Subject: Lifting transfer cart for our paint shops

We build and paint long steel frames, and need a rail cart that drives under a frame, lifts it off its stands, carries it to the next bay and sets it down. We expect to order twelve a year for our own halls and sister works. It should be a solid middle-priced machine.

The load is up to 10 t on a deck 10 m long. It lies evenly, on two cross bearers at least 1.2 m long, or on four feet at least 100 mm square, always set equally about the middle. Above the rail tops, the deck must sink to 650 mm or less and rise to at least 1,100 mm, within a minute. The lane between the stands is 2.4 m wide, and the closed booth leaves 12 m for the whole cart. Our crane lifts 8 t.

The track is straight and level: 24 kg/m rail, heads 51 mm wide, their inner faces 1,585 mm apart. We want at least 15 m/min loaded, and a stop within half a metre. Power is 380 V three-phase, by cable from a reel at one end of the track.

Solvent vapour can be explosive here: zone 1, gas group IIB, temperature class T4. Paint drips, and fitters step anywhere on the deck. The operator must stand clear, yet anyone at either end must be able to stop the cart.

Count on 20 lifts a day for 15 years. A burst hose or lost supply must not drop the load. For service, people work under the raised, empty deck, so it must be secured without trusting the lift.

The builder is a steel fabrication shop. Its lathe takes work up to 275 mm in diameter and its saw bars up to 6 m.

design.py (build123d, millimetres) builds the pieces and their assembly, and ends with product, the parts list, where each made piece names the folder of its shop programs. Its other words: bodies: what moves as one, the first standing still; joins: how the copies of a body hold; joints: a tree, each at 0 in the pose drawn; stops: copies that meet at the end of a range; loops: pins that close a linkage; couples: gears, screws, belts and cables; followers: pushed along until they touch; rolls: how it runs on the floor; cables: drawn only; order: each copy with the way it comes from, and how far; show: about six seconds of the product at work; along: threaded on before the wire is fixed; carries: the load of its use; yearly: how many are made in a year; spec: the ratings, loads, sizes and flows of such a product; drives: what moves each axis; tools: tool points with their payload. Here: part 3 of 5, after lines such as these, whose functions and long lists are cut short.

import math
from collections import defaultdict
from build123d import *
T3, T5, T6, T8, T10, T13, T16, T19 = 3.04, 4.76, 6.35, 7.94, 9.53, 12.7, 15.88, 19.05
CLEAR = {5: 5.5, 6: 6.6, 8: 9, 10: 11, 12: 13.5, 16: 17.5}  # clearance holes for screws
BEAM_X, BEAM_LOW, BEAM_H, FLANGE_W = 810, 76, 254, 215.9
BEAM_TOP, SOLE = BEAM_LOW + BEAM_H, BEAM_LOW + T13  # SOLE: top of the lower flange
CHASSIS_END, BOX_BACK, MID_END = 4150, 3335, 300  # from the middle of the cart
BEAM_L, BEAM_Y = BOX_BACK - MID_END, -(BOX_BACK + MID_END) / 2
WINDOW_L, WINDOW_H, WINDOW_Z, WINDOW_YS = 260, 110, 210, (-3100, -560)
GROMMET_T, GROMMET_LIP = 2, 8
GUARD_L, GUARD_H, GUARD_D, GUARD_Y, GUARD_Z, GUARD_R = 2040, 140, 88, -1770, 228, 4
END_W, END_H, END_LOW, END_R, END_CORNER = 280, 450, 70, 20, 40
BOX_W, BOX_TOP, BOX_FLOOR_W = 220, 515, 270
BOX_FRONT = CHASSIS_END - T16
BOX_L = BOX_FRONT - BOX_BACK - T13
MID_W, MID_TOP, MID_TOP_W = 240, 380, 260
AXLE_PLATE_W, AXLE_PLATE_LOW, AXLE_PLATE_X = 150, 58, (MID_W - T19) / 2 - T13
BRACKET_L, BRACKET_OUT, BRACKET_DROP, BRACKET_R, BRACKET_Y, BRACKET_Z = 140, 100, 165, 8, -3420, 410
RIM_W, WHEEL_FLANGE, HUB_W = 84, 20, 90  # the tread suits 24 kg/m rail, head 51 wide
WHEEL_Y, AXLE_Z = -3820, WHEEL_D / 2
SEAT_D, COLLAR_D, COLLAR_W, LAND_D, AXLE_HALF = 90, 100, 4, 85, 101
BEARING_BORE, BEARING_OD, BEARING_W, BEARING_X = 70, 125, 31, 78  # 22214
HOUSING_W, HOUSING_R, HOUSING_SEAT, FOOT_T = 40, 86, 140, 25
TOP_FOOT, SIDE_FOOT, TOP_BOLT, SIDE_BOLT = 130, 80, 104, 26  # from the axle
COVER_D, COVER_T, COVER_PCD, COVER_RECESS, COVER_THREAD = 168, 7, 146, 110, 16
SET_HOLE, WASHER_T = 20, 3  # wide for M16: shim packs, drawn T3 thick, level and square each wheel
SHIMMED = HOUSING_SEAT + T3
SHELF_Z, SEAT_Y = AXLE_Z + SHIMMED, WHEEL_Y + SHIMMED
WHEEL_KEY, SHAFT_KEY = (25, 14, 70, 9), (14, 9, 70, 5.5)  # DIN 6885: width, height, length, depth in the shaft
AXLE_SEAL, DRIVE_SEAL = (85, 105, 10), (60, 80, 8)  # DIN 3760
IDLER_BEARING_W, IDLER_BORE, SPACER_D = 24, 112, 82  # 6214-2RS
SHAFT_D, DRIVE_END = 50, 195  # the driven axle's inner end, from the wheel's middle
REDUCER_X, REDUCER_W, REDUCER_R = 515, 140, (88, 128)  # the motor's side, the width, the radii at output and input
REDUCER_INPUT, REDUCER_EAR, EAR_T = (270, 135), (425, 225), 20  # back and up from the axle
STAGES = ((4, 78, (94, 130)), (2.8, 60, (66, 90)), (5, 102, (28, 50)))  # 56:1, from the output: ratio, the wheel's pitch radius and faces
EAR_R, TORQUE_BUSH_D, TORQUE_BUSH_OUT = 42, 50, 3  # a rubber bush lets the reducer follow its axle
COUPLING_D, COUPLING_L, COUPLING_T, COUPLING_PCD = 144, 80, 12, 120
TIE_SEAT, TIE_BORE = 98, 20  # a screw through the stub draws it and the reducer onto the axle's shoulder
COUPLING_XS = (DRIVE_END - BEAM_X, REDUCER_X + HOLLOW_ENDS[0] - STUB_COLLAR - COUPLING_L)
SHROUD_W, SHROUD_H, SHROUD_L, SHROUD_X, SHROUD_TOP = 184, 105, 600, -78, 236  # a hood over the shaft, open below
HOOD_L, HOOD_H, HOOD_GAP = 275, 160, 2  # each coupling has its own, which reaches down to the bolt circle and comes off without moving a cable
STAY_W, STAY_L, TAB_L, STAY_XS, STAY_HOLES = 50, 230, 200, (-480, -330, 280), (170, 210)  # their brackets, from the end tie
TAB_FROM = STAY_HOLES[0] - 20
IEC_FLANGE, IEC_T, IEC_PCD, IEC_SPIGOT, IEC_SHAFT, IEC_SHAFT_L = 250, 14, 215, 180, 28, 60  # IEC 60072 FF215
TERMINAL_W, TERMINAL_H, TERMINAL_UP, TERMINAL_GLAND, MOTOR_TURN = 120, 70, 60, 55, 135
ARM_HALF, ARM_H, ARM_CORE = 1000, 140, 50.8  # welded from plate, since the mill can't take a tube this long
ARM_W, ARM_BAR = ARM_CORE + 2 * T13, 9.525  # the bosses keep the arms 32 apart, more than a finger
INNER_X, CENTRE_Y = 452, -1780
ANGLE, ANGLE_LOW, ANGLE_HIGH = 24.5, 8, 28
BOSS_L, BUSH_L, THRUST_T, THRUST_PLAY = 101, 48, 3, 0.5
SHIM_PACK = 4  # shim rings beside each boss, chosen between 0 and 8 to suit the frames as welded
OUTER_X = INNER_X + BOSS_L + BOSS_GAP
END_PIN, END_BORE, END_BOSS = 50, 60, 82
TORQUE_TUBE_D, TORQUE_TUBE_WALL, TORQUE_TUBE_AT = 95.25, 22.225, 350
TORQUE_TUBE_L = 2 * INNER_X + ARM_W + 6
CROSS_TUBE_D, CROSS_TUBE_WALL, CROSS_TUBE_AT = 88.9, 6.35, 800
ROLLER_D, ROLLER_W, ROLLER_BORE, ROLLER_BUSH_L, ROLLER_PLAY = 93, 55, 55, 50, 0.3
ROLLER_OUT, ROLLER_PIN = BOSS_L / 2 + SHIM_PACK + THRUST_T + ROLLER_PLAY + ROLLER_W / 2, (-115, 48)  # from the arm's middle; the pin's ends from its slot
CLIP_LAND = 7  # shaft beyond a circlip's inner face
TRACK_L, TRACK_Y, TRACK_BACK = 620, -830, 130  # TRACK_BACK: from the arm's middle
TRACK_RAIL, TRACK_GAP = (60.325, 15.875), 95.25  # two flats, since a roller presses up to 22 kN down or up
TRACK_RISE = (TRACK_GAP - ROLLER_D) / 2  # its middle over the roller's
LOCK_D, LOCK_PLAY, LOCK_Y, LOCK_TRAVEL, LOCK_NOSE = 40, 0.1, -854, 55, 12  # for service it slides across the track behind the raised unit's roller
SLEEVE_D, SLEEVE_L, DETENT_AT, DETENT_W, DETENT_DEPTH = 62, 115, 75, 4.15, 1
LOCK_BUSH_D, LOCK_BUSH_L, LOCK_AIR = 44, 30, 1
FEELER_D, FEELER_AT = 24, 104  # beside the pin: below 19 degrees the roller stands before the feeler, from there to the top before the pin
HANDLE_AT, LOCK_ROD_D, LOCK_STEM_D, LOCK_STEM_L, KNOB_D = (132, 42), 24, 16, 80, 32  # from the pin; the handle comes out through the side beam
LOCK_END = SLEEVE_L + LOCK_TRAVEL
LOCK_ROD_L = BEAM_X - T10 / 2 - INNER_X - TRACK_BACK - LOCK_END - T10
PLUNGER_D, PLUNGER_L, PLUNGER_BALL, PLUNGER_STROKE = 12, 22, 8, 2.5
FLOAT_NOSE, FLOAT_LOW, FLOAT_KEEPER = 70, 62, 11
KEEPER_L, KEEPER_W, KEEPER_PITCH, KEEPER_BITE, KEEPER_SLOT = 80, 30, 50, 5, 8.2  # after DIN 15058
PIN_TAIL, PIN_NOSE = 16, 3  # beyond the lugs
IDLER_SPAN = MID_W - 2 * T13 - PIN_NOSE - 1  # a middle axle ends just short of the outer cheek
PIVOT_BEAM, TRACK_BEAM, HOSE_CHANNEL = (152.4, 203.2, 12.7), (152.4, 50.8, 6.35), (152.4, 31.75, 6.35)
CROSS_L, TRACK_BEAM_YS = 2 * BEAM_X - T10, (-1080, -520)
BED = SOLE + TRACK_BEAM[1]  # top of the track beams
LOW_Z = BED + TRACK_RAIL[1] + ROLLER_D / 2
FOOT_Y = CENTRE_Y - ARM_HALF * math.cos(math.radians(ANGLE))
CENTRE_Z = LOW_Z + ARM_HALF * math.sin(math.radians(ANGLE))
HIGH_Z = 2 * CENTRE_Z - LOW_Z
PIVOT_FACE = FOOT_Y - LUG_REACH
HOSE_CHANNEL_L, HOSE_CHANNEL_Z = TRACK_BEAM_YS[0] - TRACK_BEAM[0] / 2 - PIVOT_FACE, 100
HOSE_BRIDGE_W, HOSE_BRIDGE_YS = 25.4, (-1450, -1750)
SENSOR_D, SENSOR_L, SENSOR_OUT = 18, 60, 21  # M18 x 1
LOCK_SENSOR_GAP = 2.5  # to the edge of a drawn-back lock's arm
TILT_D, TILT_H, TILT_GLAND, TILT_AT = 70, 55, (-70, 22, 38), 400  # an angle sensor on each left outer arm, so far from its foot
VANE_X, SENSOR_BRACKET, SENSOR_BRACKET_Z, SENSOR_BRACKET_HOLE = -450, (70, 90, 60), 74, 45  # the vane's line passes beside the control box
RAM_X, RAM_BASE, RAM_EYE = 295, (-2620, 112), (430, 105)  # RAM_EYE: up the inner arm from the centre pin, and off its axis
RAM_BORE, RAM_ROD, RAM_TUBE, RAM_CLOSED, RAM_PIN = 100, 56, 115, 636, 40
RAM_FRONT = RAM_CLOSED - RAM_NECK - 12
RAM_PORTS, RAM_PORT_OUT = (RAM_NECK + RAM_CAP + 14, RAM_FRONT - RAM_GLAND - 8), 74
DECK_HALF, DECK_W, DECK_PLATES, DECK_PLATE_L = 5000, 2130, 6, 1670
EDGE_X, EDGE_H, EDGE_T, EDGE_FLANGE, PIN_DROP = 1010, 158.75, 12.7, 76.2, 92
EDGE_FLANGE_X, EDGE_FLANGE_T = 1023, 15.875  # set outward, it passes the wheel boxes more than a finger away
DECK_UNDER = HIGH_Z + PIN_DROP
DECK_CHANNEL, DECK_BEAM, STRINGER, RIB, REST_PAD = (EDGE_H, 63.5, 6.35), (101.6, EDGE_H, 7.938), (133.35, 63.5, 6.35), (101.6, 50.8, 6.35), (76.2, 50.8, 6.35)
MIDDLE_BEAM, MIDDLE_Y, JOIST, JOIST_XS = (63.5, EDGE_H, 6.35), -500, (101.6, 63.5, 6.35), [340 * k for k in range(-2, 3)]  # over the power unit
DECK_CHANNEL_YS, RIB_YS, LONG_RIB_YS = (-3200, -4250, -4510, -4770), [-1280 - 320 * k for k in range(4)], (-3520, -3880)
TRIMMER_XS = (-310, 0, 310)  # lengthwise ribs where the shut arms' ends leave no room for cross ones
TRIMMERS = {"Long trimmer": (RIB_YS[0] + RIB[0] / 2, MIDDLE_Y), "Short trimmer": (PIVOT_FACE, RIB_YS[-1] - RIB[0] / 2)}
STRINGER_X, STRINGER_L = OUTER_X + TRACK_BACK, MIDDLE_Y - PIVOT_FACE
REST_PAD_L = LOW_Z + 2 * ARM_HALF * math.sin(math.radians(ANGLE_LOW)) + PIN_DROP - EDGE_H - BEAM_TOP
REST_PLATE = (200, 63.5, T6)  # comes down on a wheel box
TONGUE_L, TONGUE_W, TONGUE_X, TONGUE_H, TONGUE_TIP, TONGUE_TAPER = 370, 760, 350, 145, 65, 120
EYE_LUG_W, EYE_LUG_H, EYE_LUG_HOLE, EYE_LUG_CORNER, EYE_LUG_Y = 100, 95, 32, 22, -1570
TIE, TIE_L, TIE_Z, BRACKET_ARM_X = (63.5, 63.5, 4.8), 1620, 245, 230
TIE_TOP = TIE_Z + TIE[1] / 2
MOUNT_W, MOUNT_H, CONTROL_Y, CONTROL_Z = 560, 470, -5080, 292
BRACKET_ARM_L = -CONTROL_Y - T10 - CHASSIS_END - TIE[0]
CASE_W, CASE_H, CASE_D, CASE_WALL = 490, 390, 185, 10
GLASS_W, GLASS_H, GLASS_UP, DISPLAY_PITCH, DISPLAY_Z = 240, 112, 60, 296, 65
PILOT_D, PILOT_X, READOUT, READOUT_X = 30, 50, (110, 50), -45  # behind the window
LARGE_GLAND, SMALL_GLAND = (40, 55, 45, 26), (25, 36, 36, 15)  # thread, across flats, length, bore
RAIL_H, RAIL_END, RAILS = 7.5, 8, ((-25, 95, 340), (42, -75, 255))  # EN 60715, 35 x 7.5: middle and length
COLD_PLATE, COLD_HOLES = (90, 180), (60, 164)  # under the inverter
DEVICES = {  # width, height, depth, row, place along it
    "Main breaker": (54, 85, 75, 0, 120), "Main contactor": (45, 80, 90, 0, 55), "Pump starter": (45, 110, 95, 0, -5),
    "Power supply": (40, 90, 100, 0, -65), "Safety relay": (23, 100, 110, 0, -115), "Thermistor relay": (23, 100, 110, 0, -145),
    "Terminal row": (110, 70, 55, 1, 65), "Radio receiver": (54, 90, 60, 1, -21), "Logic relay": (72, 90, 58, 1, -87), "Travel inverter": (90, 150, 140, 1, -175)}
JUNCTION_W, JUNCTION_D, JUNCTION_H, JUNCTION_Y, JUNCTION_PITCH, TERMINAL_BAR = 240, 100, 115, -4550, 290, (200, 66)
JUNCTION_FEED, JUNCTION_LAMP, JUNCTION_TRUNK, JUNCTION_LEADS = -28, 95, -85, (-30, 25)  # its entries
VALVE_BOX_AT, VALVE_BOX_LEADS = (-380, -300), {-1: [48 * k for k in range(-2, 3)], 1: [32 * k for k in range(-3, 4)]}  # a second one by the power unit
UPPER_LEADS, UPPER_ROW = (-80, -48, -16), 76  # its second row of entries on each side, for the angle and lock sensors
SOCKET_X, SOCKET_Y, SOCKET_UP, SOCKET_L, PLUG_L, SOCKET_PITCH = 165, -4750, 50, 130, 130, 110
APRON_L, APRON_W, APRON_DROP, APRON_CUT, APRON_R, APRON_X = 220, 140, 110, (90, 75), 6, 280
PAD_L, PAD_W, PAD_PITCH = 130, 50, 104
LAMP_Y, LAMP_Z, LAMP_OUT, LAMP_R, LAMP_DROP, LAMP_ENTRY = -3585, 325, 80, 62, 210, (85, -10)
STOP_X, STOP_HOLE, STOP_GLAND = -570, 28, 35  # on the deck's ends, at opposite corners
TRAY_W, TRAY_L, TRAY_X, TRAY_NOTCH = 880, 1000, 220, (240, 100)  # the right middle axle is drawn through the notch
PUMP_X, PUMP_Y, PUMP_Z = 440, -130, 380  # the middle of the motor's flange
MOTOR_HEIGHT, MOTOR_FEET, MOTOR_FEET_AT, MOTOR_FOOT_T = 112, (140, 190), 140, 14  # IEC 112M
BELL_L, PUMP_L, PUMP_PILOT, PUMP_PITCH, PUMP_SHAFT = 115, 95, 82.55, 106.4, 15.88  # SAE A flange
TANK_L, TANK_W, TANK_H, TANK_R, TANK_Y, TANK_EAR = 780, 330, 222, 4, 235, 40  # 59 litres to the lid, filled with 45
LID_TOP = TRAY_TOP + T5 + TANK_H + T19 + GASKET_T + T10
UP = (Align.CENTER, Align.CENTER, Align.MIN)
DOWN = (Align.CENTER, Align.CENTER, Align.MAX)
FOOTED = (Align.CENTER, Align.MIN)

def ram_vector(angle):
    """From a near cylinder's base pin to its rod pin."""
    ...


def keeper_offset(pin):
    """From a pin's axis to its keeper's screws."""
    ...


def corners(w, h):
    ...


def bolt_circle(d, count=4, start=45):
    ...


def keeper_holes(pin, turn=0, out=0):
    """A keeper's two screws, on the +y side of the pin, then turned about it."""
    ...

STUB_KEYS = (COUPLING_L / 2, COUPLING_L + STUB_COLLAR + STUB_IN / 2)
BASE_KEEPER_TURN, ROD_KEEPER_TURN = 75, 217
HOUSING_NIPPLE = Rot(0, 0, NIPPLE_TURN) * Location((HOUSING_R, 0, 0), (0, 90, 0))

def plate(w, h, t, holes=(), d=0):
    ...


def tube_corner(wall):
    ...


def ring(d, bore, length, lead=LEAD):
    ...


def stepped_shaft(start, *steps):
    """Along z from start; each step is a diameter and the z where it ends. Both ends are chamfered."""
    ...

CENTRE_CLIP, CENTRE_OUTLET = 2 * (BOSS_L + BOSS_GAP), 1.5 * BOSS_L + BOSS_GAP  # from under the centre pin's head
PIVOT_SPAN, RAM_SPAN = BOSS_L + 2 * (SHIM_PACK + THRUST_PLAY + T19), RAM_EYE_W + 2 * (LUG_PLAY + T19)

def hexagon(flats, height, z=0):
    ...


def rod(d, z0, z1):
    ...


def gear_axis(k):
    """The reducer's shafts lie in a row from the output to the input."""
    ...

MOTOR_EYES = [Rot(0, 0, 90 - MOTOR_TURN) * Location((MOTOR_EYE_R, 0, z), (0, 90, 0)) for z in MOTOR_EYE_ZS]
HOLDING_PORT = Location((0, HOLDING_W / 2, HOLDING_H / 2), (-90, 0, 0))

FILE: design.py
def make_display():
    """A sunk readout, and beside it the lens of the pilot light."""
    with BuildPart() as part:
        add(plate(DISPLAY_PITCH + 16, 30, 2, [(i * DISPLAY_PITCH / 2, 0) for i in (-1, 1)], CLEAR[5]))
        with Locations((0, 0, 10)):
            Box(GLASS_W + 20, GLASS_H + 16, 36, align=DOWN)
            with Locations((READOUT_X, 0)):
                Box(*READOUT, 2, align=DOWN, mode=Mode.SUBTRACT)
            with Locations((PILOT_X, 0)):
                Hole(PILOT_D / 2 + 3, 2)
                add(stepped_shaft(-4, (PILOT_D, 1.5)))
    return part.part


def make_gland(size, ferrule=0, stopped=False):
    """A flameproof entry; with a ferrule it carries a conduit, and a spare one is stopped by its sealing disc."""
    thread, flats, length, bore = size
    with BuildPart() as part:
        add([rod(thread, -CASE_WALL - 2, 0), rod(flats + 2, 0, 4), hexagon(flats - 5, 12, 4), stepped_shaft(16, (flats - 10, 22), (flats - 5, length))])
        if ferrule:
            add(rod(flats - 11, length, length + ferrule))
        add(rod(bore, 14 if stopped else -20, length + ferrule), mode=Mode.SUBTRACT)
    return part.part


def make_din_rail(length):
    with BuildPart() as part:
        with BuildSketch(Plane.YZ):
            Rectangle(27, RAIL_H, align=FOOTED)
            with Locations((0, RAIL_H - 1)):
                Rectangle(35, 1, align=FOOTED)
            with Locations((0, 1)):
                Rectangle(25, RAIL_H, align=FOOTED, mode=Mode.SUBTRACT)
        extrude(amount=length / 2, both=True)
        with GridLocations(length - 2 * RAIL_END, 0, 2, 1):
            Hole(CLEAR[5] / 2)
    return part.part


def make_device(name):
    """A switchgear module; its clip grips the rail's lips at z = 0."""
    w, h, depth = DEVICES[name][:3]
    with BuildPart() as part:
        Box(w, h, depth - 15, align=UP)
        Box(w, h / 2, depth, align=UP)
        Box(w, 45, 4, align=DOWN)
        Box(w, 35, 1, align=DOWN, mode=Mode.SUBTRACT)
        Box(w, 31, 4, align=DOWN, mode=Mode.SUBTRACT)
    return part.part


def make_travel_inverter():
    w, h, depth = DEVICES["Travel inverter"][:3]
    with BuildPart() as part:
        Box(w, h, depth - 15, align=UP)
        Box(w, h / 2, depth, align=UP)
        with Locations((0, 0, -RAIL_H)):
            add(plate(*COLD_PLATE, RAIL_H, corners(*COLD_HOLES), CLEAR[5]))
    return part.part


def junction_box(feed, large, small, upper=()):
    """The feed enters from that end, large glands face +y, small ones either side; a terminal bar stands on its floor."""
    entries = [(side, x, z) for side, lower in small.items() for xs, z in ((lower, SOCKET_UP), (upper, UPPER_ROW)) for x in xs]
    with BuildPart() as part:
        Box(JUNCTION_W, JUNCTION_D, JUNCTION_H - 6, align=UP)
        with Locations((0, 0, JUNCTION_H - 6)):
            Box(JUNCTION_W + 16, JUNCTION_D + 16, 20, align=DOWN)
        fillet(part.edges().filter_by(Axis.Z), 8)
        with Locations((0, 0, JUNCTION_H - 6)), GridLocations((JUNCTION_W - 10) / 2, JUNCTION_D - 10, 3, 2):
            add(hexagon(13, 6))
        add(plate(JUNCTION_PITCH + 24, 40, 8, [(i * JUNCTION_PITCH / 2, 0) for i in (-1, 1)], CLEAR[8]))
        with Locations((0, 0, 8)):
            Box(JUNCTION_W - 16, JUNCTION_D - 16, JUNCTION_H - 24, align=UP, mode=Mode.SUBTRACT)
            Box(*TERMINAL_BAR, UPPER_ROW if upper else SOCKET_UP, align=UP)
        with Locations(*[Location((x, JUNCTION_D / 2, SOCKET_UP), (-90, 0, 0)) for x in large], Location((feed * JUNCTION_W / 2, JUNCTION_FEED, SOCKET_UP), (0, feed * 90, 0))):
            add([hexagon(30, 12), rod(28, 12, SMALL_GLAND[2])])
            add(rod(SMALL_GLAND[3], -9, SMALL_GLAND[2]), mode=Mode.SUBTRACT)
        with Locations(*[Location((x, side * JUNCTION_D / 2, z), (-90 * side, 0, 0)) for side, x, z in entries]):
            add([hexagon(22, 10), rod(20, 10, 26)])
            add(rod(FEED_CABLE + 1, -9, 26), mode=Mode.SUBTRACT)
    return part.part


def make_junction_box():
    return junction_box(1, (JUNCTION_LAMP, JUNCTION_TRUNK), {1: JUNCTION_LEADS})


def make_valve_box():
    return junction_box(-1, (), VALVE_BOX_LEADS, UPPER_LEADS)


def make_supply_socket():
    """It stands on z = 0; the plug enters from +x, the conduit leaves toward -x."""
    with BuildPart() as part:
        add(plate(40, SOCKET_PITCH + 24, 8, [(0, i * SOCKET_PITCH / 2) for i in (-1, 1)], CLEAR[8]))
        Box(40, 40, SOCKET_UP, align=UP)
        with Locations(Location((0, 0, SOCKET_UP), (0, 90, 0))):
            add(stepped_shaft(-50, (46, -20), (70, SOCKET_L - 40), (78, SOCKET_L - 20), (70, SOCKET_L)))
            add([rod(52, SOCKET_L - 30, SOCKET_L), rod(20, -50, 0)], mode=Mode.SUBTRACT)
    return part.part


def make_supply_plug():
    with BuildPart() as part:
        add([stepped_shaft(-28, (52, 0), (74, 22), (62, 70), (44, PLUG_L)), hexagon(55, 18, 82)])
        add(rod(22, PLUG_L - 50, PLUG_L), mode=Mode.SUBTRACT)
    return part.part


def make_window_grommet():
    """About the web's middle plane."""
    with BuildPart() as part:
        with BuildSketch():
            SlotOverall(WINDOW_L + 2 * GROMMET_LIP, WINDOW_H + 2 * GROMMET_LIP)
            SlotOverall(WINDOW_L - 2 * GROMMET_T, WINDOW_H - 2 * GROMMET_T, mode=Mode.SUBTRACT)
        extrude(amount=T10 / 2 + GROMMET_T, both=True)
        with BuildSketch():
            Rectangle(2 * WINDOW_L, 2 * WINDOW_H)
            SlotOverall(WINDOW_L, WINDOW_H, mode=Mode.SUBTRACT)
        extrude(amount=T10 / 2, both=True, mode=Mode.SUBTRACT)
    return part.part


def make_sensor():
    with BuildPart() as part:
        add([rod(SENSOR_D, -SENSOR_OUT, SENSOR_L - SENSOR_OUT), hexagon(24, 4)])
    return part.part


def make_angle_sensor():
    """Its foot lies on z = 0, and its gland faces -x."""
    with BuildPart() as part:
        add([plate(PAD_L, PAD_W, 8, [(i * PAD_PITCH / 2, 0) for i in (-1, 1)], CLEAR[8]), stepped_shaft(0, (TILT_D, TILT_H))])
        with Locations(Location(TILT_GLAND, (0, 90, 0))):
            Cylinder(9, -TILT_GLAND[0], align=UP)
    return part.part


def make_alarm_lamp():
    """Its wall plate lies on z = 0 and y is up; the cage hangs under the sounder."""
    with BuildPart() as part:
        add(plate(PAD_L, PAD_W, 8, [(i * PAD_PITCH / 2, 0) for i in (-1, 1)], CLEAR[8]))
        Box(56, 44, LAMP_OUT, align=UP)
        with Locations(Location((0, 0, LAMP_OUT), (90, 0, 0))):
            add([stepped_shaft(-35, (70, -20), (2 * LAMP_R - 10, 40), (2 * LAMP_R + 8, 60)), lamp_cage()])
        with Locations(Location((0, LAMP_ENTRY[1], LAMP_OUT), (0, 90, 0))):
            Cylinder(15, 2 * LAMP_ENTRY[0])  # a gland on each side
    return part.part


def lamp_cage():
    with BuildPart() as part:
        for turn in range(0, 180, 45):
            with BuildSketch(Plane.XZ.rotated((0, 0, turn))):
                RectangleRounded(2 * LAMP_R, 2 * LAMP_DROP, 45)
                RectangleRounded(2 * LAMP_R - 10, 2 * LAMP_DROP - 10, 40, mode=Mode.SUBTRACT)
            extrude(amount=2.5, both=True)
        split(bisect_by=Plane.XY.offset(55))
        with Locations((0, 0, 105), (0, 0, 152)):
            add(ring(2 * LAMP_R + 2, 2 * LAMP_R - 12, 5, 0))
    return part.part


def make_lamp_globe():
    with BuildPart() as part:
        with BuildSketch(Plane.XZ.offset(60)):
            with Locations((0, LAMP_OUT)):
                Circle(LAMP_R - 13)
        extrude(amount=LAMP_DROP - 74)
        fillet(part.edges().sort_by(Axis.Y)[0], 36)
        offset(amount=-6, openings=part.faces().sort_by(Axis.Y)[-1])
    return part.part

def make_stop_station():
    with BuildPart() as part:
        Box(76, 90, 65, align=UP)
        fillet(part.edges().filter_by(Axis.Z), 8)
        add(hexagon(22, STOP_GLAND, -STOP_GLAND))  # the gland, at its back
        add(plate(PAD_L, PAD_W, 8, [(i * PAD_PITCH / 2, 0) for i in (-1, 1)], CLEAR[8]))
    return part.part


def make_stop_button():
    with BuildPart() as part:
        add([rod(30, 65, 82), rod(44, 82, 98)])
        fillet(part.edges().sort_by(Axis.Z)[-1], 8)
    return part.part


# ---------------------------------------------------------------- where each copy stands, how it is joined, and when it goes in

X, Y, Z = Vector(1, 0, 0), Vector(0, 1, 0), Vector(0, 0, 1)
NEAR, FAR = Location(), Rot(0, 0, 180)
HALVES, SIDES = {"near": NEAR, "far": FAR}, (1, -1)
LEFT = {"near": -1, "far": 1}  # the side of each half that is the cart's left
PLACES, BODIES, JOINS, JOINTS, LOOPS, COUPLES, FOLLOWERS, STOPS, DRIVES, WHEELS = defaultdict(list), defaultdict(list), [], [], [], [], [], [], [], []


def at(x, y, z, z_dir=Z, x_dir=X):
    return Location(Plane((x, y, z), x_dir, z_dir))


def lengthwise(x, y, z, t):
    """A plate of thickness t that stands along the cart, its middle at x."""
    return at(x - t / 2, y, z, X, Y)


def flipped(z=0):
    return at(0, 0, z, -Z)


def point(frame, x=0, y=0, z=0):
    return [round(v, 3) for v in (frame * Pos(x, y, z)).position]


def way(frame, direction):
    return [round(v, 6) for v in (frame * Pos(direction)).position - frame.position]


def legs(frame, *moves):
    return [way(frame, move) for move in moves]


def put(piece, where, body="chassis"):
    PLACES[piece].append(where)
    BODIES[body].append(name := f"{piece}-{len(PLACES[piece])}")
    return name


def pattern(piece, frame, spots, z=0, body="chassis"):
    return [put(piece, frame * Pos(x, y, z), body) for x, y in spots]


def every(piece):
    return [f"{piece}-{k + 1}" for k in range(len(PLACES[piece]))]


def listed(copies):
    return [copies] if isinstance(copies, str) else list(copies)


def join(kind, these, those):
    JOINS.extend([a, b, kind] for a in listed(these) for b in listed(those))


def weld(these, those):
    """MAG fillet and butt welds."""
    join("weld", these, those)


def step(copies, frame=NEAR, direction=None, travel=100, onward=()):
    """onward: further straight moves, in the cart's own axes, until the copies are outside."""
    if onward:
        return {"put": listed(copies), "path": [way(frame, direction * travel), *onward]}
    return {"put": listed(copies), **({} if direction is None else {"from": way(frame, direction), "travel": travel})}


def group(name, steps, *arrival):
    return [{"group": name, "steps": steps}, step("@" + name, *arrival)]


def hinge(name, on, moves, frame, swing=None, axis=Z):
    JOINTS.append({"name": name, "type": "hinge", "on": on, "moves": moves, "at": point(frame), "axis": way(frame, axis), **({"range": swing} if swing else {})})


def hand(half, side):
    return f"{half} {'right' if (side > 0) == (half == 'near') else 'left'}"


def lock_bracket(side):
    """Inside a side beam's web; its sensor faces the lock's arm, and loses it after 6 of the lock's travel."""
    return at(-side * T10 / 2, LOCK_Y - LOCK_D / 2 - LOCK_SENSOR_GAP - SENSOR_OUT + T6, LOW_Z + TRACK_RISE, -Y, Z * side)


def side_beam(name, frame, side):
    low, high = (put("Beam flange", frame * at(0, BEAM_Y, z, Z, Y)) for z in (BEAM_LOW, BEAM_TOP - T13))
    web = put("Beam web", frame * lengthwise(0, BEAM_Y, SOLE, T10))
    guard = put("Cable guard", frame * at(side * (T10 / 2 + GUARD_D), GUARD_Y, GUARD_Z, X * -side, Y))
    bracket = put("Sensor bracket", frame * lock_bracket(side))
    weld(web, [low, high, guard, bracket])
    steps = [step(low), step(web, frame, Z), step(bracket, frame, X * -side, 150), step(high, frame, Z), step(guard, frame, X * side, 150)]
    return [low, web, high], group(name + " beam", steps, frame, -Y)


def wheel_box(name, frame):
    shelf = put("Bearing shelf", frame * Pos(0, WHEEL_Y, SHELF_Z))
    seat = put("Bearing seat", frame * at(0, SEAT_Y + T16, AXLE_Z, -Y))
    cheeks = [put("Box cheek", frame * lengthwise(i * (BOX_W - T13) / 2, WHEEL_Y, AXLE_Z, T13)) for i in SIDES]
    floor = put("Box floor", frame * Pos(0, (SEAT_Y + T16 - BOX_BACK - T13) / 2, BEAM_LOW))
    end = put("End plate", frame * at(0, -BOX_FRONT, END_LOW, -Y))
    back = put("Box back", frame * at(0, -BOX_BACK, BEAM_LOW, -Y))
    top = put("Box top", frame * Pos(0, BOX_L / 2 - BOX_FRONT, BOX_TOP - T13))
    weld(cheeks, [shelf, seat, floor, end, back, top])
    weld(shelf, [seat, end])
    weld(floor, [seat, back])
    steps = [step(shelf), step(seat, frame, -Z), step(cheeks, frame, Z, 250), step(floor, frame, -Z), step(end, frame, -Y), step(back, frame, Y), step(top, frame, Z)]
    for i, cheek in zip(SIDES, cheeks):
        weld(gusset := put("Shelf gusset", frame * at(i * BOX_W / 2, WHEEL_Y + i * T13 / 2, SHELF_Z + T16, Y * -i, X * i)), [cheek, shelf])
        steps.append(step(gusset, frame, X * i))
    for piece, i, where in BOX_FITTINGS[name]:
        weld(fitting := put(piece, frame * Pos(i * BOX_W / 2, 0, 0) * where), cheeks[SIDES.index(i)])
        steps.append(step(fitting, frame, X * i))
    return end, back, group(name + " wheel box", steps, frame, -Y)


def wall(side, y, z):
    """On a cheek that faces that side, with y up."""
    return at(0, y, z, X * side, Y * side)


BOX_FITTINGS = {  # piece, cheek, place
    "near right": [("Torque pad", -1, wall(-1, WHEEL_Y + REDUCER_EAR[0], AXLE_Z + REDUCER_EAR[1]))],
    "near left": [("Side bracket", 1, at(BRACKET_OUT, BRACKET_Y, BRACKET_Z, -Z, -Y)), ("Device pad", -1, wall(-1, LAMP_Y, LAMP_Z))],
    "far right": [("Device pad", -1, wall(-1, LAMP_Y, LAMP_Z))],
    "far left": []}
BEAMS, END_PLATES = {}, {}


def side_frame(side):
    frame, name = Pos(side * BEAM_X, 0, 0), hand("near", side).split()[1]
    inner = put("Middle inner cheek", frame * lengthwise(-side * (MID_W - T13) / 2, 0, AXLE_Z, T13))
    outer = put("Middle outer cheek", frame * lengthwise(side * (MID_W - T13) / 2, 0, AXLE_Z, T13))
    top = put("Middle top", frame * Pos(0, 0, MID_TOP - T13))
    plates = [put("Axle plate", frame * at(i * AXLE_PLATE_X - T19 / 2, 0, AXLE_Z, X, Z)) for i in (-side, side)]
    weld(top, [*plates, inner, outer])
    for pair in zip(plates, (inner, outer)):
        weld(*pair)
    steps = [step(top), step(plates, frame, -Z), step([inner, outer], frame, -Z, 300)]
    for (half, turn), i in zip(HALVES.items(), (side, -side)):
        frame = turn * Pos(i * BEAM_X, 0, 0)
        middle = put("Middle end", frame * at(0, T16 - MID_END, (BEAM_LOW + MID_TOP) / 2, -Y))
        BEAMS[half, i], beam_steps = side_beam(hand(half, i), frame, i)
        END_PLATES[half, i], back, box_steps = wheel_box(hand(half, i), frame)
        weld(middle, [inner, outer, top])
        weld(BEAMS[half, i], [middle, back])
        steps += [step(middle, frame, -Y), *beam_steps, *box_steps]
    return name + " side frame", steps


def track(turn, side, upper):
    """Gives its back, its lower rail and the steps that weld it."""
    piece, body, x, z = ("Track", "deck", OUTER_X, HIGH_Z - TRACK_RISE) if upper else ("Sensor track", "chassis", INNER_X, LOW_Z + TRACK_RISE)
    frame = turn * at(side * (x + TRACK_BACK), TRACK_Y, z, X * -side, Y)
    back = put(piece, frame, body)
    rails = [put("Track rail", frame * at(0, i * TRACK_GAP / 2, T16 + TRACK_RAIL[0] / 2, Y * i), body) for i in (side, -side)]
    weld(back, rails)
    return back, rails[0], [step(back), step(rails, frame, Z)]


def track_back(turn, side, y):
    """On a lower track's back, with z pointing outboard and x along the track."""
    return turn * at(side * (INNER_X + TRACK_BACK), y, LOW_Z + TRACK_RISE, X * side, Y)


def lugs(piece, frame, x, y, z, span, body="chassis", up=1):
    return [put(piece, frame * at(i * x + j * (span - T19) / 2 - up * T19 / 2, y, z, X * up, Y), body) for i in SIDES for j in SIDES]


JUNCTION = Pos(0, JUNCTION_Y, TIE_TOP + T5)
SOCKET = Pos(SOCKET_X, SOCKET_Y, TIE_TOP + T5)
CONTROL = at(0, CONTROL_Y, CONTROL_Z, -Y)
STOOL = Pos(PUMP_X - MOTOR_FEET_AT, PUMP_Y, PUMP_Z - MOTOR_HEIGHT)
STAYS = Pos(0, -CHASSIS_END, SHROUD_TOP)
SENSOR_FOOT = at(VANE_X, PIVOT_FACE - PIVOT_BEAM[0], SENSOR_BRACKET_Z, Z, -X)
SLEEVES = {}
HOSE_WAY = at(0, PIVOT_FACE + HOSE_CHANNEL_L / 2, HOSE_CHANNEL_Z, Z, Y)


def chassis():
    right, left = side_frame(1), side_frame(-1)
    crossing, later, tray = [], [], put("Pump tray", Pos(TRAY_X, 0, BED))
    for half, turn in HALVES.items():
        pivot = put("Pivot beam", turn * Pos(0, PIVOT_FACE - PIVOT_BEAM[0] / 2, SOLE + PIVOT_BEAM[1] / 2))
        sleepers = pattern("Track beam", turn, [(0, y) for y in TRACK_BEAM_YS], SOLE + TRACK_BEAM[1] / 2)
        ears = lugs("Pivot lug", turn, OUTER_X, FOOT_Y, LOW_Z, PIVOT_SPAN) + lugs("Cylinder lug", turn, RAM_X, *RAM_BASE, RAM_SPAN)
        hoses = put("Hose channel", turn * HOSE_WAY)
        weld(bridges := pattern("Hose bridge", turn, [(0, y) for y in HOSE_BRIDGE_YS], HOSE_CHANNEL_Z + HOSE_CHANNEL[1]), hoses)
        for i in SIDES:
            back, rail, steps = track(turn, i, False)
            SLEEVES[half, i] = put("Lock sleeve", track_back(turn, i, LOCK_Y) * Rot(0, 0, 90 - 90 * i))
            weld(SLEEVES[half, i], back)
            weld(sleepers, [back, rail])
            later += group(back + " unit", [*steps, step(SLEEVES[half, i], turn, X * i)], turn, Z, 500)
        weld(foot := put("Sensor bracket", turn * SENSOR_FOOT), pivot)
        tie = put("End tie", turn * Pos(0, -CHASSIS_END - TIE[0] / 2, TIE_Z))
        caps = [put("Tie cap", turn * at(i * TIE_L / 2, -CHASSIS_END - TIE[0] / 2, TIE_Z, X * i, Y)) for i in SIDES]
        weld([pivot, *sleepers], [copy for i in SIDES for copy in BEAMS[half, i][:2]])
        weld(pivot, [*ears, hoses])
        weld(sleepers[0], hoses)
        weld(sleepers[1], tray)
        weld(tie, caps + [END_PLATES[half, i] for i in SIDES])
        crossing += [pivot, *sleepers]
        later += [step([*ears, hoses], turn, Z, 500), step([*bridges, foot], turn, Z, 300),
                  step(tie, turn, -Y), *[step(cap, turn, X * i, 200) for i, cap in zip(SIDES, caps)]]
    arms = [put("Bracket arm", at(i * BRACKET_ARM_X, CONTROL_Y + T10 + BRACKET_ARM_L / 2, TIE_Z, Z, Y)) for i in SIDES]
    knees = [put("Bracket knee", lengthwise(i * BRACKET_ARM_X, CONTROL_Y + T10, TIE_TOP - TIE[1], T8)) for i in SIDES]
    mount, shelf = put("Mounting plate", CONTROL * Pos(0, 0, -T10)), put("Junction plate", JUNCTION * Pos(0, 0, -T5))
    apron = put("Socket apron", at(APRON_X, SOCKET_Y, TIE_TOP + T5, -Z, -Y))
    stool = put("Motor stool", STOOL * flipped())
    weld(arms, ["End tie-1", mount, shelf])
    gussets = pattern("Tie gusset", NEAR, [(i * BRACKET_ARM_X, -CHASSIS_END - tube_corner(TIE[2])) for i in SIDES], TIE_TOP - TIE[1] - T8)
    for arm, knee, gusset in zip(arms, knees, gussets):
        weld(knee, [arm, mount])
        weld(gusset, [arm, "End tie-1"])
    weld(apron, arms[0])
    weld(stool, tray)
    weld(stays := pattern("Guard bracket", STAYS, [(x, STAY_L / 2) for x in STAY_XS], -T13), "End tie-1")
    return [*group(*right), step(crossing, NEAR, -X, 300), *group(*left, NEAR, -X, 300), *later, step(tray, NEAR, Z, 400), step(stool, NEAR, Z, 400),
            step(arms, NEAR, -Y), step(gussets, NEAR, -Z), step(mount, NEAR, -Y), step(knees, NEAR, Y, 200), step([shelf, apron, *stays], NEAR, Z, 400)]


def bearing(kind, frame, inner_body, outer_body):
    return [put(kind + " inner ring", frame, inner_body), put(kind + " outer ring", frame, outer_body)]


def covered(piece, face, seal=None):
    """A bearing cover with its seal and screws, on that face of a housing."""
    cap, steps = put(piece, face), []
    if seal:
        join("press", lip := put(seal[0], face * Pos(0, 0, seal[1])), cap)
        steps = [step(lip, face, Z, 120)]
    return [step(cap, face, Z, 120), *steps, step(pattern("Bolt M8x20", face, bolt_circle(COVER_PCD), COVER_T), face, Z, 40)]


def keyed(shaft_frame, z, body, key=SHAFT_KEY, d=SHAFT_D, piece="Shaft key"):
    return step(put(piece, shaft_frame * at(d / 2 - key[3], 0, z, X, Z), body), shaft_frame, X, 40)


def coupled(piece, frame, shaft):
    join("press", half := put(piece, frame, "drive axle"), shaft)
    return step(half, frame, -Z)


def wheel_set(half, side):
    """A corner wheel between its two housings, bolted into the box from below."""
    turn, driven = HALVES[half], half == "near"
    body = "drive axle" if driven else hand(half, side) + " wheel"
    frame = turn * at(side * BEAM_X, WHEEL_Y, AXLE_Z, X * -side, Z)  # z points inboard
    shaft, wheel = put("Trailing axle" if not driven else "Reducer axle" if side > 0 else "Driven axle", frame, body), put("Wheel", frame, body)
    join("press", wheel, shaft)
    steps, shims, uprights, nuts, levels = [step(shaft), keyed(frame, 0, body, WHEEL_KEY, SEAT_D, "Wheel key"), step(wheel, frame, -Z, 160)], [], [], [], []
    for i in SIDES:
        seat = turn * at(side * BEAM_X + i * BEARING_X, WHEEL_Y, AXLE_Z, X, Y)
        out = seat if i > 0 else seat * flipped()
        housing, rings = put("Bearing housing", seat), bearing("Wheel bearing", out, body, "chassis")
        join("press", rings[0], shaft)
        steps += group(housing + " unit", [step(housing), *covered("Seal cover", out * flipped(-HOUSING_W / 2), ("Axle seal", 0)), step(rings, out, Z, 60),
                                           step(put("Grease nipple", seat * HOUSING_NIPPLE), seat * HOUSING_NIPPLE, Z, 20)], out, Z, 170)
        join("snap", clip := put("Circlip 70", out * Pos(0, 0, BEARING_W / 2), body), shaft)
        lid = ("Drive cover", ("Drive seal", COVER_T + 7 - DRIVE_SEAL[2])) if driven and i != side else ("Blind cover", None)
        steps += [step(clip, out, Z, 120), *covered(lid[0], out * Pos(0, 0, HOUSING_W / 2), lid[1])]
        shims += [step(put("Shelf shim", seat * at(0, HOUSING_SEAT + T3 / 2, 0, Y * i) * Pos(0, 0, -T3 / 2)), out, Z),
                  step(put("Seat shim", seat * at(HOUSING_SEAT + T3 / 2, 0, 0, X * -i, Y) * Pos(0, 0, -T3 / 2)), out, Z)]
        over, behind = seat * at(-TOP_BOLT, SHIMMED + T16, 0, Y), seat * at(SHIMMED + T16, -SIDE_BOLT, 0, X, Y)
        uprights.append(put("Bolt M16x70", seat * at(-TOP_BOLT, HOUSING_SEAT - FOOT_T, 0, -Y)))
        nuts += [step(put(piece, over * Pos(0, 0, z)), turn, Z, 28, legs(out, Z * 100)) for piece, z in (("Washer M16", 0), ("Nut M16", WASHER_T))]
        levels += [step(put(piece, behind * Pos(0, 0, z)), turn, Y, 400, legs(out, Z * 300)) for piece, z in (("Washer M16", 0), ("Bolt M16x45", WASHER_T))]
    if driven:
        steps.append(keyed(frame, DRIVE_END - COUPLING_L / 2, body))
    if driven and side < 0:
        steps.append(coupled("Rigid coupling half", frame * flipped(DRIVE_END), shaft))
    else:
        hinge("travel" if driven else body, "chassis", body, Pos(frame.position), axis=X)
    WHEELS.append(["travel" if driven else body, wheel])
    return [*group(hand(half, side) + " wheel set", steps, turn, -Z, 300), *shims, step(uprights, turn, -Z, 250), *nuts, *levels]


def pinned(piece, frame, d, span, body, lead_in=-Z, pin_way=(), onward=(), out=0):
    """A pin along z, with its keeper, two screws and grease nipple."""
    face = frame * Rot(0, 180, 0)
    steps = [step(put(piece, frame, body), frame, lead_in, span + PIN_TAIL + 2, pin_way or onward),
             step(put("Float keeper" if out else "Keeper", face * Pos(0, keeper_offset(d) + out, 0), body), frame, Y, 30, legs(face, Z * 40) + list(onward)),
             step(pattern("Bolt M10x20", face, keeper_holes(d, out=out), T8, body), face, Z, 40, onward)]
    if piece != "Idler axle":
        steps.append(step(put("Grease nipple", frame * Pos(0, 0, span + PIN_NOSE), body), frame, Z, 20, pin_way or onward))
    return steps


def middle_wheel(side):
    body = "middle " + hand("near", side).split()[1] + " wheel"
    frame = at(side * BEAM_X, 0, AXLE_Z, X * -side, Z)
    wheel, reach = put("Idler wheel", frame, body), HUB_W / 2 - IDLER_BEARING_W
    steps, spacers = [step(wheel)], []
    for out in (frame, frame * flipped()):
        rings = bearing("Idler bearing", out * Pos(0, 0, reach + IDLER_BEARING_W / 2), "chassis", body)
        join("press", rings[1], wheel)
        steps.append(step(rings, out, Z, 60))
        spacers.append(step(put("Idler spacer", out * Pos(0, 0, HUB_W / 2)), out, Z))
    steps.insert(2, step(put("Bearing spacer", frame * Pos(0, 0, -reach)), frame, -Z))
    hinge(body, "chassis", body, Pos(frame.position), axis=X)
    WHEELS.append([body, wheel])
    face, up = at(side * (BEAM_X - MID_W / 2 + T13), 0, AXLE_Z, X * side, Y * side), legs(NEAR, Z * 600)
    return group(body + " unit", steps + spacers, NEAR, -Z, 300) + pinned("Idler axle", face, BEARING_BORE, IDLER_SPAN, "chassis", pin_way=legs(face, Z * -T13) + up, onward=up)


REDUCER = at(REDUCER_X, WHEEL_Y, AXLE_Z, X, Y)
TRAVEL = REDUCER * Pos(*REDUCER_INPUT) * Rot(0, 0, MOTOR_TURN)


def travel_drive():
    body = "drive axle"
    reducer, slower = [put("Reducer case", REDUCER), put("Reducer output", REDUCER * Rot(0, 0, 90), body)], "travel"
    for k, (piece, shaft) in enumerate((("Reducer third shaft", "third shaft"), ("Reducer second shaft", "second shaft"), ("Reducer input", "travel rotor"))):
        frame = REDUCER * Pos(gear_axis(k + 1)) * Rot(0, 0, MOTOR_TURN)
        reducer.append(put(piece, frame, shaft))
        hinge(shaft, "chassis", shaft, frame)
        COUPLES.append({"follows": shaft, "drive": slower, "ratio": -STAGES[k][0], "between": [reducer[-1], reducer[-2]], "unit": True})
        slower = shaft
    motor = [put("Travel motor", TRAVEL), put("Travel rotor", TRAVEL, "travel rotor")]
    # 2.2 kW at 1400 rpm is 15 N m; through 56:1 at 93% that is 780 N m at 25 rpm, or 18 m/min on the tread; 55 Hz give 20
    # the brake's 10 N m are 600 N m at the axle, and stop 17 t in 0.2 m
    DRIVES.append({"joint": "travel", "by": motor, "rated": 780, "peak": 1170, "speed": 150, "brake": True})
    ear = REDUCER * Pos(*REDUCER_EAR) * flipped(REDUCER_W)
    join("press", bush := put("Torque bush", ear), reducer[0])
    steps = group("gear motor", [step(reducer), step(bush, ear, -Z), step(motor, TRAVEL, -Z),
                                 *[step(put("Bolt M12x35", TRAVEL * Pos(x, y) * flipped(-IEC_T)), TRAVEL, -Z, 37, legs(TRAVEL, Vector(x, y))) for x, y in bolt_circle(IEC_PCD)],
                                 step([put("Eye bolt", TRAVEL * eye) for eye in MOTOR_EYES], NEAR, Z)], NEAR, -X, 150)
    steps += [step(put(piece, ear * Pos(0, 0, EAR_T + TORQUE_BUSH_OUT + z)), ear, Z, 60) for piece, z in (("Washer M16", 0), ("Bolt M16x50", WASHER_T))]
    faces = [at(x, WHEEL_Y, AXLE_Z, X, Z) for x in COUPLING_XS]
    stub = put("Stub shaft", faces[1], body)
    steps += group("stub", [step(stub), *[keyed(faces[1], z, body) for z in STUB_KEYS], coupled("Rigid coupling half", faces[1], stub)], NEAR, -X, 150)
    steps.append(step(put("Cap screw M12x120", faces[1] * flipped(TIE_SEAT), body), NEAR, -X, 250))
    tube = put("Shaft tube", Pos(sum(COUPLING_XS) / 2, WHEEL_Y, AXLE_Z), body)
    welded, fitted = [step(tube)], []
    for frame in (faces[0], faces[1] * flipped()):
        weld(end := put("Shaft end", frame, body), tube)
        welded.append(step(end, frame, -Z))
        fitted += [keyed(frame, COUPLING_L / 2, body), coupled("Coupling half", frame, end)]
    steps += group("floating shaft", welded + fitted, NEAR, Z, 500)
    for frame in (faces[0], faces[1] * flipped()):
        for piece, face, travel in (("Bolt M10x40", frame, 50), ("Nut M10", frame * flipped(), 20)):
            for i in SIDES:
                pair = pattern(piece, face, [(x, y) for x, y in bolt_circle(COUPLING_PCD) if y * i > 0], COUPLING_T, body)
                steps.append(step(pair, face, Z, travel, legs(face, Y * (50 * i), X * 500)))
    for i, x in enumerate(STAY_XS, -1):
        guard = put("Coupling guard" if i else "Shaft guard", at(SHROUD_X + i * ((SHROUD_L + HOOD_L) / 2 + HOOD_GAP), WHEEL_Y, SHROUD_TOP, -Z))
        weld(tab := put("Guard tab", STAYS * Pos(x, TAB_FROM + TAB_L / 2)), guard)
        steps += [*group(guard + " unit", [step(guard), step(tab, NEAR, Z)], NEAR, Z, 500), step(pattern("Bolt M8x20", STAYS, [(x, y) for y in STAY_HOLES], T8), NEAR, Z)]
    return steps


def across(frame, side, x, y=0):
    """On a pin's axis, with z pointing outboard."""
    return frame * at(side * x, y, 0, X * side, Y * side)


def arm_tip(frame, side, x):
    """On a roller's axis in the arm's middle, with z pointing inboard and y out of the arm's end."""
    return frame * at(side * x, ARM_HALF, 0, X * -side, Z * side)


def tilt_pad(half):
    """On the outer face of the left outer arm, with x up the arm."""
    side = LEFT[half]
    return HALVES[half] * OUTER_ARM * at(side * (OUTER_X + ARM_W / 2), TILT_AT - ARM_HALF, 0, X * side, Y)


def scissor_frame(half, kind, frame):
    """Two box arms and their cross tubes; the pinned end lies toward -y, the rollers toward +y."""
    body, inner = f"{half} {kind.lower()} frame", kind == "Inner"
    x = INNER_X if inner else OUTER_X
    cross = put(kind + " cross tube", frame * Pos(0, CROSS_TUBE_AT, 0), body)
    arms, fitted, middle, hubs = [], [], [step(cross, frame, -X)], {}
    if inner:
        tube, ears = put("Torque tube", frame * Pos(0, -TORQUE_TUBE_AT, 0), body), lugs("Rod lug", frame, RAM_X, -RAM_EYE[0], RAM_EYE[1], RAM_SPAN, body)
        weld(tube, ears)
        middle += [step(tube, frame, -X, 150), step(ears, frame, -X, 2 * INNER_X)]
        for side in SIDES:
            weld(plug := put("Tube plug", across(frame, side, TORQUE_TUBE_L / 2 - T8, -TORQUE_TUBE_AT), body), tube)
            fitted.append(step(plug, frame, X * side, 30))
    for side in SIDES:
        sides = [put(kind + " arm plate", frame * lengthwise(side * (x + i * (ARM_W - T13) / 2), 0, 0, T13), body) for i in (-1, 1)]
        bars = [put("Arm bar", frame * at(side * x, 0, z, Z, Y), body) for z in (-ARM_H / 2, ARM_H / 2 - ARM_BAR)]
        pivot, centre = (across(frame, side, x, y) for y in (-ARM_HALF, 0))
        bosses = [put(piece, axis * Pos(0, 0, -BOSS_L / 2), body) for piece, axis in (("End boss", pivot), ("Centre boss" if inner else "Pin boss", centre), ("Roller boss", arm_tip(frame, side, x)))]
        weld(sides, bars + bosses + ([tube] if inner else []))
        weld(sides[0], cross)
        arms.append((f"{hand(half, side)} {kind.lower()} arm", [step(sides[0]), step(bars + bosses, centre, Z, 120), step(sides[1], centre, Z)]))
        for piece, axis, boss in [("End bush", pivot, bosses[0])] + [("Centre bush", centre, bosses[1])] * inner:
            for end in (axis, axis * flipped()):
                join("press", bush := put(piece, end * Pos(0, 0, BOSS_L / 2 - BUSH_L), body), boss)
                fitted.append(step(bush, end, Z, 60))
        if not inner and side == LEFT[half]:
            weld(pad := put("Device pad", tilt_pad(half), body), sides[1])
            arms[-1][1].append(step(pad, centre, Z))
        hubs[side] = bosses[1]
    return body, hubs, [*group(*arms[0]), *middle, *group(*arms[1], frame, -X, 150), *fitted]


SWING = [ANGLE_LOW - ANGLE, ANGLE_HIGH - ANGLE]
LOWERED, RAISED = (ram_vector(angle).length - ram_vector(ANGLE).length for angle in (ANGLE_LOW, ANGLE_HIGH))
RAM_TILT = {angle: math.degrees(math.atan2(ram_vector(angle).Z, ram_vector(angle).Y)) for angle in (ANGLE_LOW, ANGLE, ANGLE_HIGH)}
INNER_ARM = Pos(0, CENTRE_Y, CENTRE_Z) * Rot(-ANGLE, 0, 0)
OUTER_ARM = Pos(0, CENTRE_Y, CENTRE_Z) * Rot(ANGLE, 0, 0)


def rollers(half, upper):
    """Each roller is slid along its track to the arm's end and pinned there; it is shimmed to run 1 from the track's back, which keeps it on its pin."""
    turn, steps = HALVES[half], []
    body, frame, x = (half + " outer frame", turn * OUTER_ARM, OUTER_X) if upper else (half + " inner frame", turn * INNER_ARM, INNER_X)
    for side in SIDES:
        tip, wheel = arm_tip(frame, side, x), f"{hand(half, side)} {'upper' if upper else 'lower'} roller"
        roller, liner = (put(piece, tip * Pos(0, 0, -ROLLER_OUT - w / 2), wheel) for piece, w in (("Roller", ROLLER_W), ("Roller bush", ROLLER_BUSH_L)))
        join("press", liner, roller)
        hinge(wheel, body, wheel, tip * Pos(0, 0, -ROLLER_OUT))
        way_in = (turn, -Y, 330, legs(turn, Z * -250, X * (900 * side))) if upper else (turn, Y, 410, legs(turn, Z * 1200))
        steps += [*group(wheel + " unit", [step(roller), step(liner, tip, Z, 60)], *way_in),
                  *[step(put(piece, tip * Pos(0, 0, -BOSS_L / 2 - SHIM_PACK - z), body), *way_in) for piece, z in (("Support washer", THRUST_T), ("Shim pack 50", 0))],
                  step(put("Roller pin", tip * Pos(0, 0, KEEPER_SLOT / 2), body), tip, Z, 170, legs(turn, Z * -300, X * (1200 * side)) if upper else legs(turn, Y * 400, Z * 1200)),
                  step(put("Set screw M8x20", tip * at(0, END_PIN / 2 - KEEPER_BITE + 20, 0, Y), body), tip, Y, 60, legs(turn, Z * (-300 if upper else 300), X * (1200 * side)))]
    LOOPS.append({"type": "slot", "between": ["deck" if upper else "chassis", wheel], "at": point(tip, z=-ROLLER_OUT), "axis": [1, 0, 0], "along": [0, 1, 0]})
    return steps


def service_lock(half, side):
    """With the deck at full height, a push on the knob outside the beam puts the pin across the track; the empty deck is then let down onto the four pins, 18 kN on each.

    The knob lies 139 off a guide 114 long, which would jam at a friction of 0.41; the bushes have 0.15, and about 70 N pass the detent.
    """
    turn, body = HALVES[half], hand(half, side) + " lock"
    frame = track_back(turn, side, LOCK_Y)
    lever = frame * Pos(0, 0, LOCK_END)
    handle = lever * Pos(HANDLE_AT[0], side * HANDLE_AT[1], T10)
    seated = (LOCK_D - LOCK_PLAY + math.sqrt(PLUNGER_BALL ** 2 - DETENT_W ** 2)) / 2  # the ball's middle, from the pin's axis
    nose = frame * at(0, side * (seated + PLUNGER_STROKE - PLUNGER_BALL / 2), DETENT_AT, Y * -side)
    pin, arm, stem = put("Lock pin", frame, body), put("Lock arm", lever if side > 0 else lever * flipped(T10), body), put("Lock rod", handle, body)
    feeler = put("Lock feeler", frame * Pos(FEELER_AT, 0), body)
    join("press", bushes := [put("Lock bush", frame * Pos(0, 0, z)) for z in (0, SLEEVE_L - LOCK_BUSH_L)], SLEEVES[half, side])
    plunger = [put("Plunger body", nose), put("Plunger ball", nose, body + " ball")]
    JOINTS.append({"name": body, "type": "slide", "on": "chassis", "moves": body, "at": point(frame, z=SLEEVE_L / 2), "axis": way(frame, -Z), "range": [0, LOCK_TRAVEL],
                   "after": {"near right lift": RAISED}, "holds_by": [plunger[1], pin]})
    JOINTS.append({"name": body + " ball", "type": "slide", "on": "chassis", "moves": body + " ball", "at": point(nose), "axis": way(nose, -Z), "range": [0, PLUNGER_STROKE]})
    FOLLOWERS.append({"joint": body + " ball", "between": [plunger[1], pin], "toward": -1})
    STOPS.extend([{"joint": body, "at": 0, "between": [stem, BEAMS[half, side][1]]}, {"joint": body, "at": LOCK_TRAVEL, "between": [arm, SLEEVES[half, side]]}])
    up = legs(turn, Z * 500)
    inboard = legs(turn, X * (-110 * side)) + up
    return [step(bushes[0], frame, -Z, 120, up), step(bushes[1], frame, Z, 40, legs(turn, Z * 85, X * (-70 * side)) + up),
            step(stem, frame, -Z, 90, legs(turn, Z * 50) + inboard), step([pin, feeler], frame, -Z, 260, up), step(arm, turn, Y, 180, legs(frame, Z * -70) + up),
            step(pattern("Bolt M8x25", lever, [(0, 0), (FEELER_AT, 0)], T10, body), frame, Z, 30, legs(turn, Z * 85) + inboard),
            step(put("Bolt M8x25", handle * flipped(-T10), body), frame, -Z, 85, up),
            step(put("Ball knob", handle * Pos(0, 0, LOCK_ROD_L + LOCK_STEM_L), body), frame, Z), step(plunger, nose, -Z)]


def shimmed(frame, body, *way_in):
    """A shim pack on each side of a boss, between the lugs of a pivot pin."""
    return step([put("Shim pack 50", frame * Pos(0, 0, z), body) for z in (T19, PIVOT_SPAN - T19 - SHIM_PACK)], *way_in)


def ram_place(turn, side):
    return turn * at(side * RAM_X, *RAM_BASE, ram_vector(ANGLE), X * -side)


def ram_port(turn, side, k):
    return ram_place(turn, side) * at(RAM_PORT_OUT, 0, RAM_PORTS[k], X, Y)


def cylinder(half, side):
    turn, name = HALVES[half], hand(half, side)
    frame, length = ram_place(turn, side), ram_vector(ANGLE).length
    ram = [put("Cylinder barrel", frame, name + " barrel"), put("Cylinder rod", frame * Pos(0, 0, length - RAM_CLOSED), name + " rod")]
    piston, drain = (ram_port(turn, side, k) for k in (0, 1))
    ports = [step(put(piece, port, name + " barrel"), port, Z, 40) for piece, port in (("Holding valve", piston), ("Burst valve", piston * HOLDING_PORT), ("Drain tee", drain))]
    hinge(name + " cylinder foot", "chassis", name + " barrel", turn * Pos(side * RAM_X, *RAM_BASE), [RAM_TILT[a] - RAM_TILT[ANGLE] for a in (ANGLE_LOW, ANGLE_HIGH)], X)
    JOINTS.append({"name": name + " lift", "type": "slide", "on": name + " barrel", "moves": name + " rod", "at": point(frame, z=RAM_FRONT), "axis": way(frame, Z),
                   "range": [LOWERED, RAISED]})
    LOOPS.append({"between": [name + " rod", half + " inner frame"], "at": point(frame, z=length), "axis": [1, 0, 0]})
    # 10 t ask 76 kN with the scissors shut, 82 with friction; the 100 bore gives 89 kN before the relief valve opens, and stalls at 110; a quarter of 13 L/min moves it 7 mm/s
    # its brake is the holding valve in its own port, which a spring seats whenever the deck isn't being moved
    DRIVES.append({"joint": name + " lift", "by": ram, "rated": 89000, "peak": 110000, "speed": 7, "brake": True})
    x = side * (RAM_X - RAM_SPAN / 2)
    base = turn * at(x, *RAM_BASE, X * side, Y * side) * Rot(0, 0, side * BASE_KEEPER_TURN)
    eye = turn * INNER_ARM * at(x, -RAM_EYE[0], RAM_EYE[1], X * side, Y * side) * Rot(0, 0, side * ROD_KEEPER_TURN)
    return [*group(name + " cylinder", [step(ram), *ports], turn * Rot(RAM_TILT[ANGLE], 0, 0), Z, 130),
            *pinned("Cylinder pin", base, RAM_PIN, RAM_SPAN, "chassis"), *pinned("Cylinder pin", eye, RAM_PIN, RAM_SPAN, half + " inner frame")]


def scissor_unit(half):
    turn = HALVES[half]
    outer, hubs, outer_steps = scissor_frame(half, "Outer", turn * OUTER_ARM)
    inner, _, inner_steps = scissor_frame(half, "Inner", turn * INNER_ARM)
    steps = group(outer + " unit", outer_steps) + group(inner + " unit", inner_steps, turn, -Y, 2100)
    for side in SIDES:
        frame = across(turn * OUTER_ARM, side, OUTER_X + BOSS_L / 2) * flipped()
        pin, clip = put("Centre pin", frame, outer), put("Circlip 60", frame * Pos(0, 0, CENTRE_CLIP), outer)
        washers = [put("Thrust washer", frame * Pos(0, 0, z), outer) for z in (BOSS_L + SHIM_PACK, CENTRE_CLIP - SHIM_PACK - THRUST_T)]
        shims = [put("Shim pack 60", frame * Pos(0, 0, z), outer) for z in (BOSS_L, CENTRE_CLIP - SHIM_PACK)]
        join("press", pin, hubs[side])
        join("snap", clip, pin)
        steps += [step(washers[0], turn, Z, 200), step(shims[0], turn, Z, 200), step(pin, frame, -Z, 250), *[step(copy, frame, Z, 30) for copy in (washers[1], shims[1], clip)],
                  step(put("Grease nipple", frame * Pos(0, 0, CENTRE_CLIP + CLIP_LAND), outer), frame, Z, 20)]
    hinge(half + " foot", "chassis", outer, turn * Pos(OUTER_X, FOOT_Y, LOW_Z), SWING, X)
    hinge(half + " centre", outer, inner, turn * Pos(INNER_X, CENTRE_Y, CENTRE_Z), [2 * a for a in SWING], -X)
    steps = group(half + " scissors", steps, turn, Z, 500)
    for side in SIDES:
        frame = across(turn * Pos(0, FOOT_Y, LOW_Z), side, OUTER_X - PIVOT_SPAN / 2)
        steps += [shimmed(frame, "chassis", turn, Z, 300),
                  *pinned("Pivot pin", frame, END_PIN, PIVOT_SPAN, "chassis", Z, legs(turn, Y * 700, X * (-600 * side), Z * 1000), legs(turn, X * (-75 * side), Z * 1000))]
    return steps + rollers(half, False)

def deck():
    """A grid of sections, welded upside down on its plates."""
    low = DECK_UNDER - EDGE_H
    plates = [put("Deck plate", Pos(0, (k - (DECK_PLATES - 1) / 2) * DECK_PLATE_L, DECK_UNDER), "deck") for k in range(DECK_PLATES)]
    for a, b in zip(plates, plates[1:]):
        weld(a, b)
    tongue = put("Tongue plate", Pos(0, -(DECK_PLATES * DECK_PLATE_L + TONGUE_L) / 2, DECK_UNDER), "deck")
    weld(tongue, plates[0])
    joists = [put("Joist", at(x, 0, DECK_UNDER - JOIST[1] / 2, Z, Y), "deck") for x in JOIST_XS]
    weld(joists, plates[DECK_PLATES // 2 - 1:DECK_PLATES // 2 + 1])
    steps, closing, edges = [step(tongue), *[step(p, NEAR, Y) for p in plates], step(joists, NEAR, -Z, 200)], [], {}
    for half, turn in HALVES.items():
        sheets = plates if half == "near" else plates[::-1]

        def under(piece, y, where):
            weld(copy := put(piece, turn * Pos(0, y, DECK_UNDER) * where, "deck"), sheets[int(y / DECK_PLATE_L + DECK_PLATES / 2)])
            return copy

        channels = [under("Deck channel", y, at(0, 0, -EDGE_H / 2, Y)) for y in DECK_CHANNEL_YS]
        middle = under("Middle beam", MIDDLE_Y + MIDDLE_BEAM[0] / 2, Pos(0, 0, -EDGE_H / 2))
        weld(middle, joists)
        beam = under("Deck beam", PIVOT_FACE - DECK_BEAM[0] / 2, Pos(0, 0, -EDGE_H / 2))
        cross = [middle, *channels, beam, *[under("Long rib", y, Pos(0, 0, -RIB[1] / 2)) for y in LONG_RIB_YS], under("Deck end", T10 - DECK_HALF, at(0, 0, -EDGE_H / 2, -Y))]
        ribs = [under("Short rib", y, Pos(0, 0, -RIB[1] / 2)) for y in RIB_YS]
        trimmers = []
        for (piece, ends), between in zip(TRIMMERS.items(), ([ribs[0], middle], [beam, ribs[-1]])):
            weld(row := [under(piece, sum(ends) / 2, at(x, 0, -RIB[1] / 2, Z, Y)) for x in TRIMMER_XS], between)
            trimmers += row
        ears = lugs("Pivot lug" if half == "near" else "Float lug", turn, INNER_X, FOOT_Y, HIGH_Z, PIVOT_SPAN, "deck", -1)
        weld([beam, sheets[1]], ears)
        stringers, tracks, webs, flanges, feet = [], [], [], [], []
        for i in SIDES:
            stringers.append(under("Stringer", PIVOT_FACE + STRINGER_L / 2, at(i * STRINGER_X, 0, -STRINGER[0] / 2, X * i, Y)))
            back, _, welding = track(turn, i, True)
            tracks += group(back + " unit", [*welding, step(stringers[-1], turn, X * i)], turn, -Z, 200)
            webs.append(put("Edge web", turn * lengthwise(i * EDGE_X, -DECK_HALF / 2, low + EDGE_H / 2, EDGE_T), "deck"))
            flanges.append(put("Edge flange", turn * at(i * EDGE_FLANGE_X, -DECK_HALF / 2, low - EDGE_FLANGE_T, Z, Y), "deck"))
            feet.append(put("Lifting lug", turn * at(i * EDGE_X, EYE_LUG_Y, low - EDGE_FLANGE_T - EYE_LUG_H / 2, -Y), "deck"))
            weld(stringers[-1], [beam, middle, back, *ribs])
            weld(webs[-1], [*cross, *sheets[:DECK_PLATES // 2], flanges[-1]])
            weld(feet[-1], flanges[-1])
            edges[half, i] = webs[-1], flanges[-1]
            feet.append(put("Rest pad", turn * at(i * BEAM_X, MIDDLE_Y + MIDDLE_BEAM[0] / 2, low - REST_PAD_L / 2, Y, Z), "deck"))
            weld(feet[-1], middle)
            feet.append(put("Rest plate", turn * Pos(i * BEAM_X, LONG_RIB_YS[-1], DECK_UNDER - RIB[1] - REST_PLATE[2]), "deck"))
            weld(feet[-1], cross[-2])
            STOPS.append({"joint": hand(half, i) + " lift", "at": LOWERED, "between": [feet[-2], BEAMS[half, i][2]]})
        steps += [step(cross + ribs, turn, -Z, 200), *tracks, *[step(copies, turn, -Z, 200) for copies in (ears, trimmers + webs)]]
        weld(lip := put("End flange", turn * Pos(0, (EDGE_FLANGE - DECK_PLATES * DECK_PLATE_L) / 2, low - EDGE_FLANGE_T), "deck"), [cross[-1], *flanges])
        closing += [step(flanges, turn, -Z), step([*feet, lip], turn, -Z)]
    for i in SIDES:
        for a, b in zip(edges["near", i], edges["far", -i]):
            weld(a, b)
    cheeks = [put("Tongue cheek", lengthwise(i * (TONGUE_X - T13 / 2), -DECK_HALF, DECK_UNDER, T13), "deck") for i in SIDES]
    weld(cheeks, [tongue, "Deck end-1"])
    hinge("deck pin", "near inner frame", "deck", Pos(INNER_X, FOOT_Y, HIGH_Z), SWING, X)
    # the near pins locate the deck; the far ones float, so its lug pitch needn't equal the chassis's
    LOOPS.append({"type": "slot", "between": ["deck", "far inner frame"], "at": point(FAR, INNER_X, FOOT_Y, HIGH_Z), "axis": [1, 0, 0], "along": [0, 1, 0]})
    bushes, pins = [], []
    for half, turn in HALVES.items():
        for side in SIDES:
            frame = across(turn * Pos(0, FOOT_Y, HIGH_Z), side, INNER_X - PIVOT_SPAN / 2) * Rot(0, 0, 180)
            onward = legs(turn, Z * -250, X * (1200 * side))
            if half == "near":
                pins.append(shimmed(frame, "deck", turn, -Z, 250, onward[1:]))
            else:
                bushes += [step(put("Slide bush", face, "deck"), face, -Z, 30, onward[:1]) for face in (frame * flipped(T19), frame * Pos(0, 0, PIVOT_SPAN - T19))]
            pins += pinned("Pivot pin", frame, END_PIN, PIVOT_SPAN, "deck", onward=onward, out=0 if half == "near" else FLOAT_KEEPER)
        pins += rollers(half, True)
    return group("deck weldment", steps + closing + [step(cheeks, NEAR, -Y, 400)] + bushes, NEAR, Z, 400) + pins


PUMP_FLANGE = at(PUMP_X, PUMP_Y, PUMP_Z, X, -Y)
PUMP = PUMP_FLANGE * Pos(0, 0, BELL_L)
PUMP_PORTS = [PUMP * at(i * 42, 0, PUMP_L / 2, X * i, Y) for i in SIDES]  # pressure, suction
LID = Pos(TRAY_X, TANK_Y, LID_TOP)
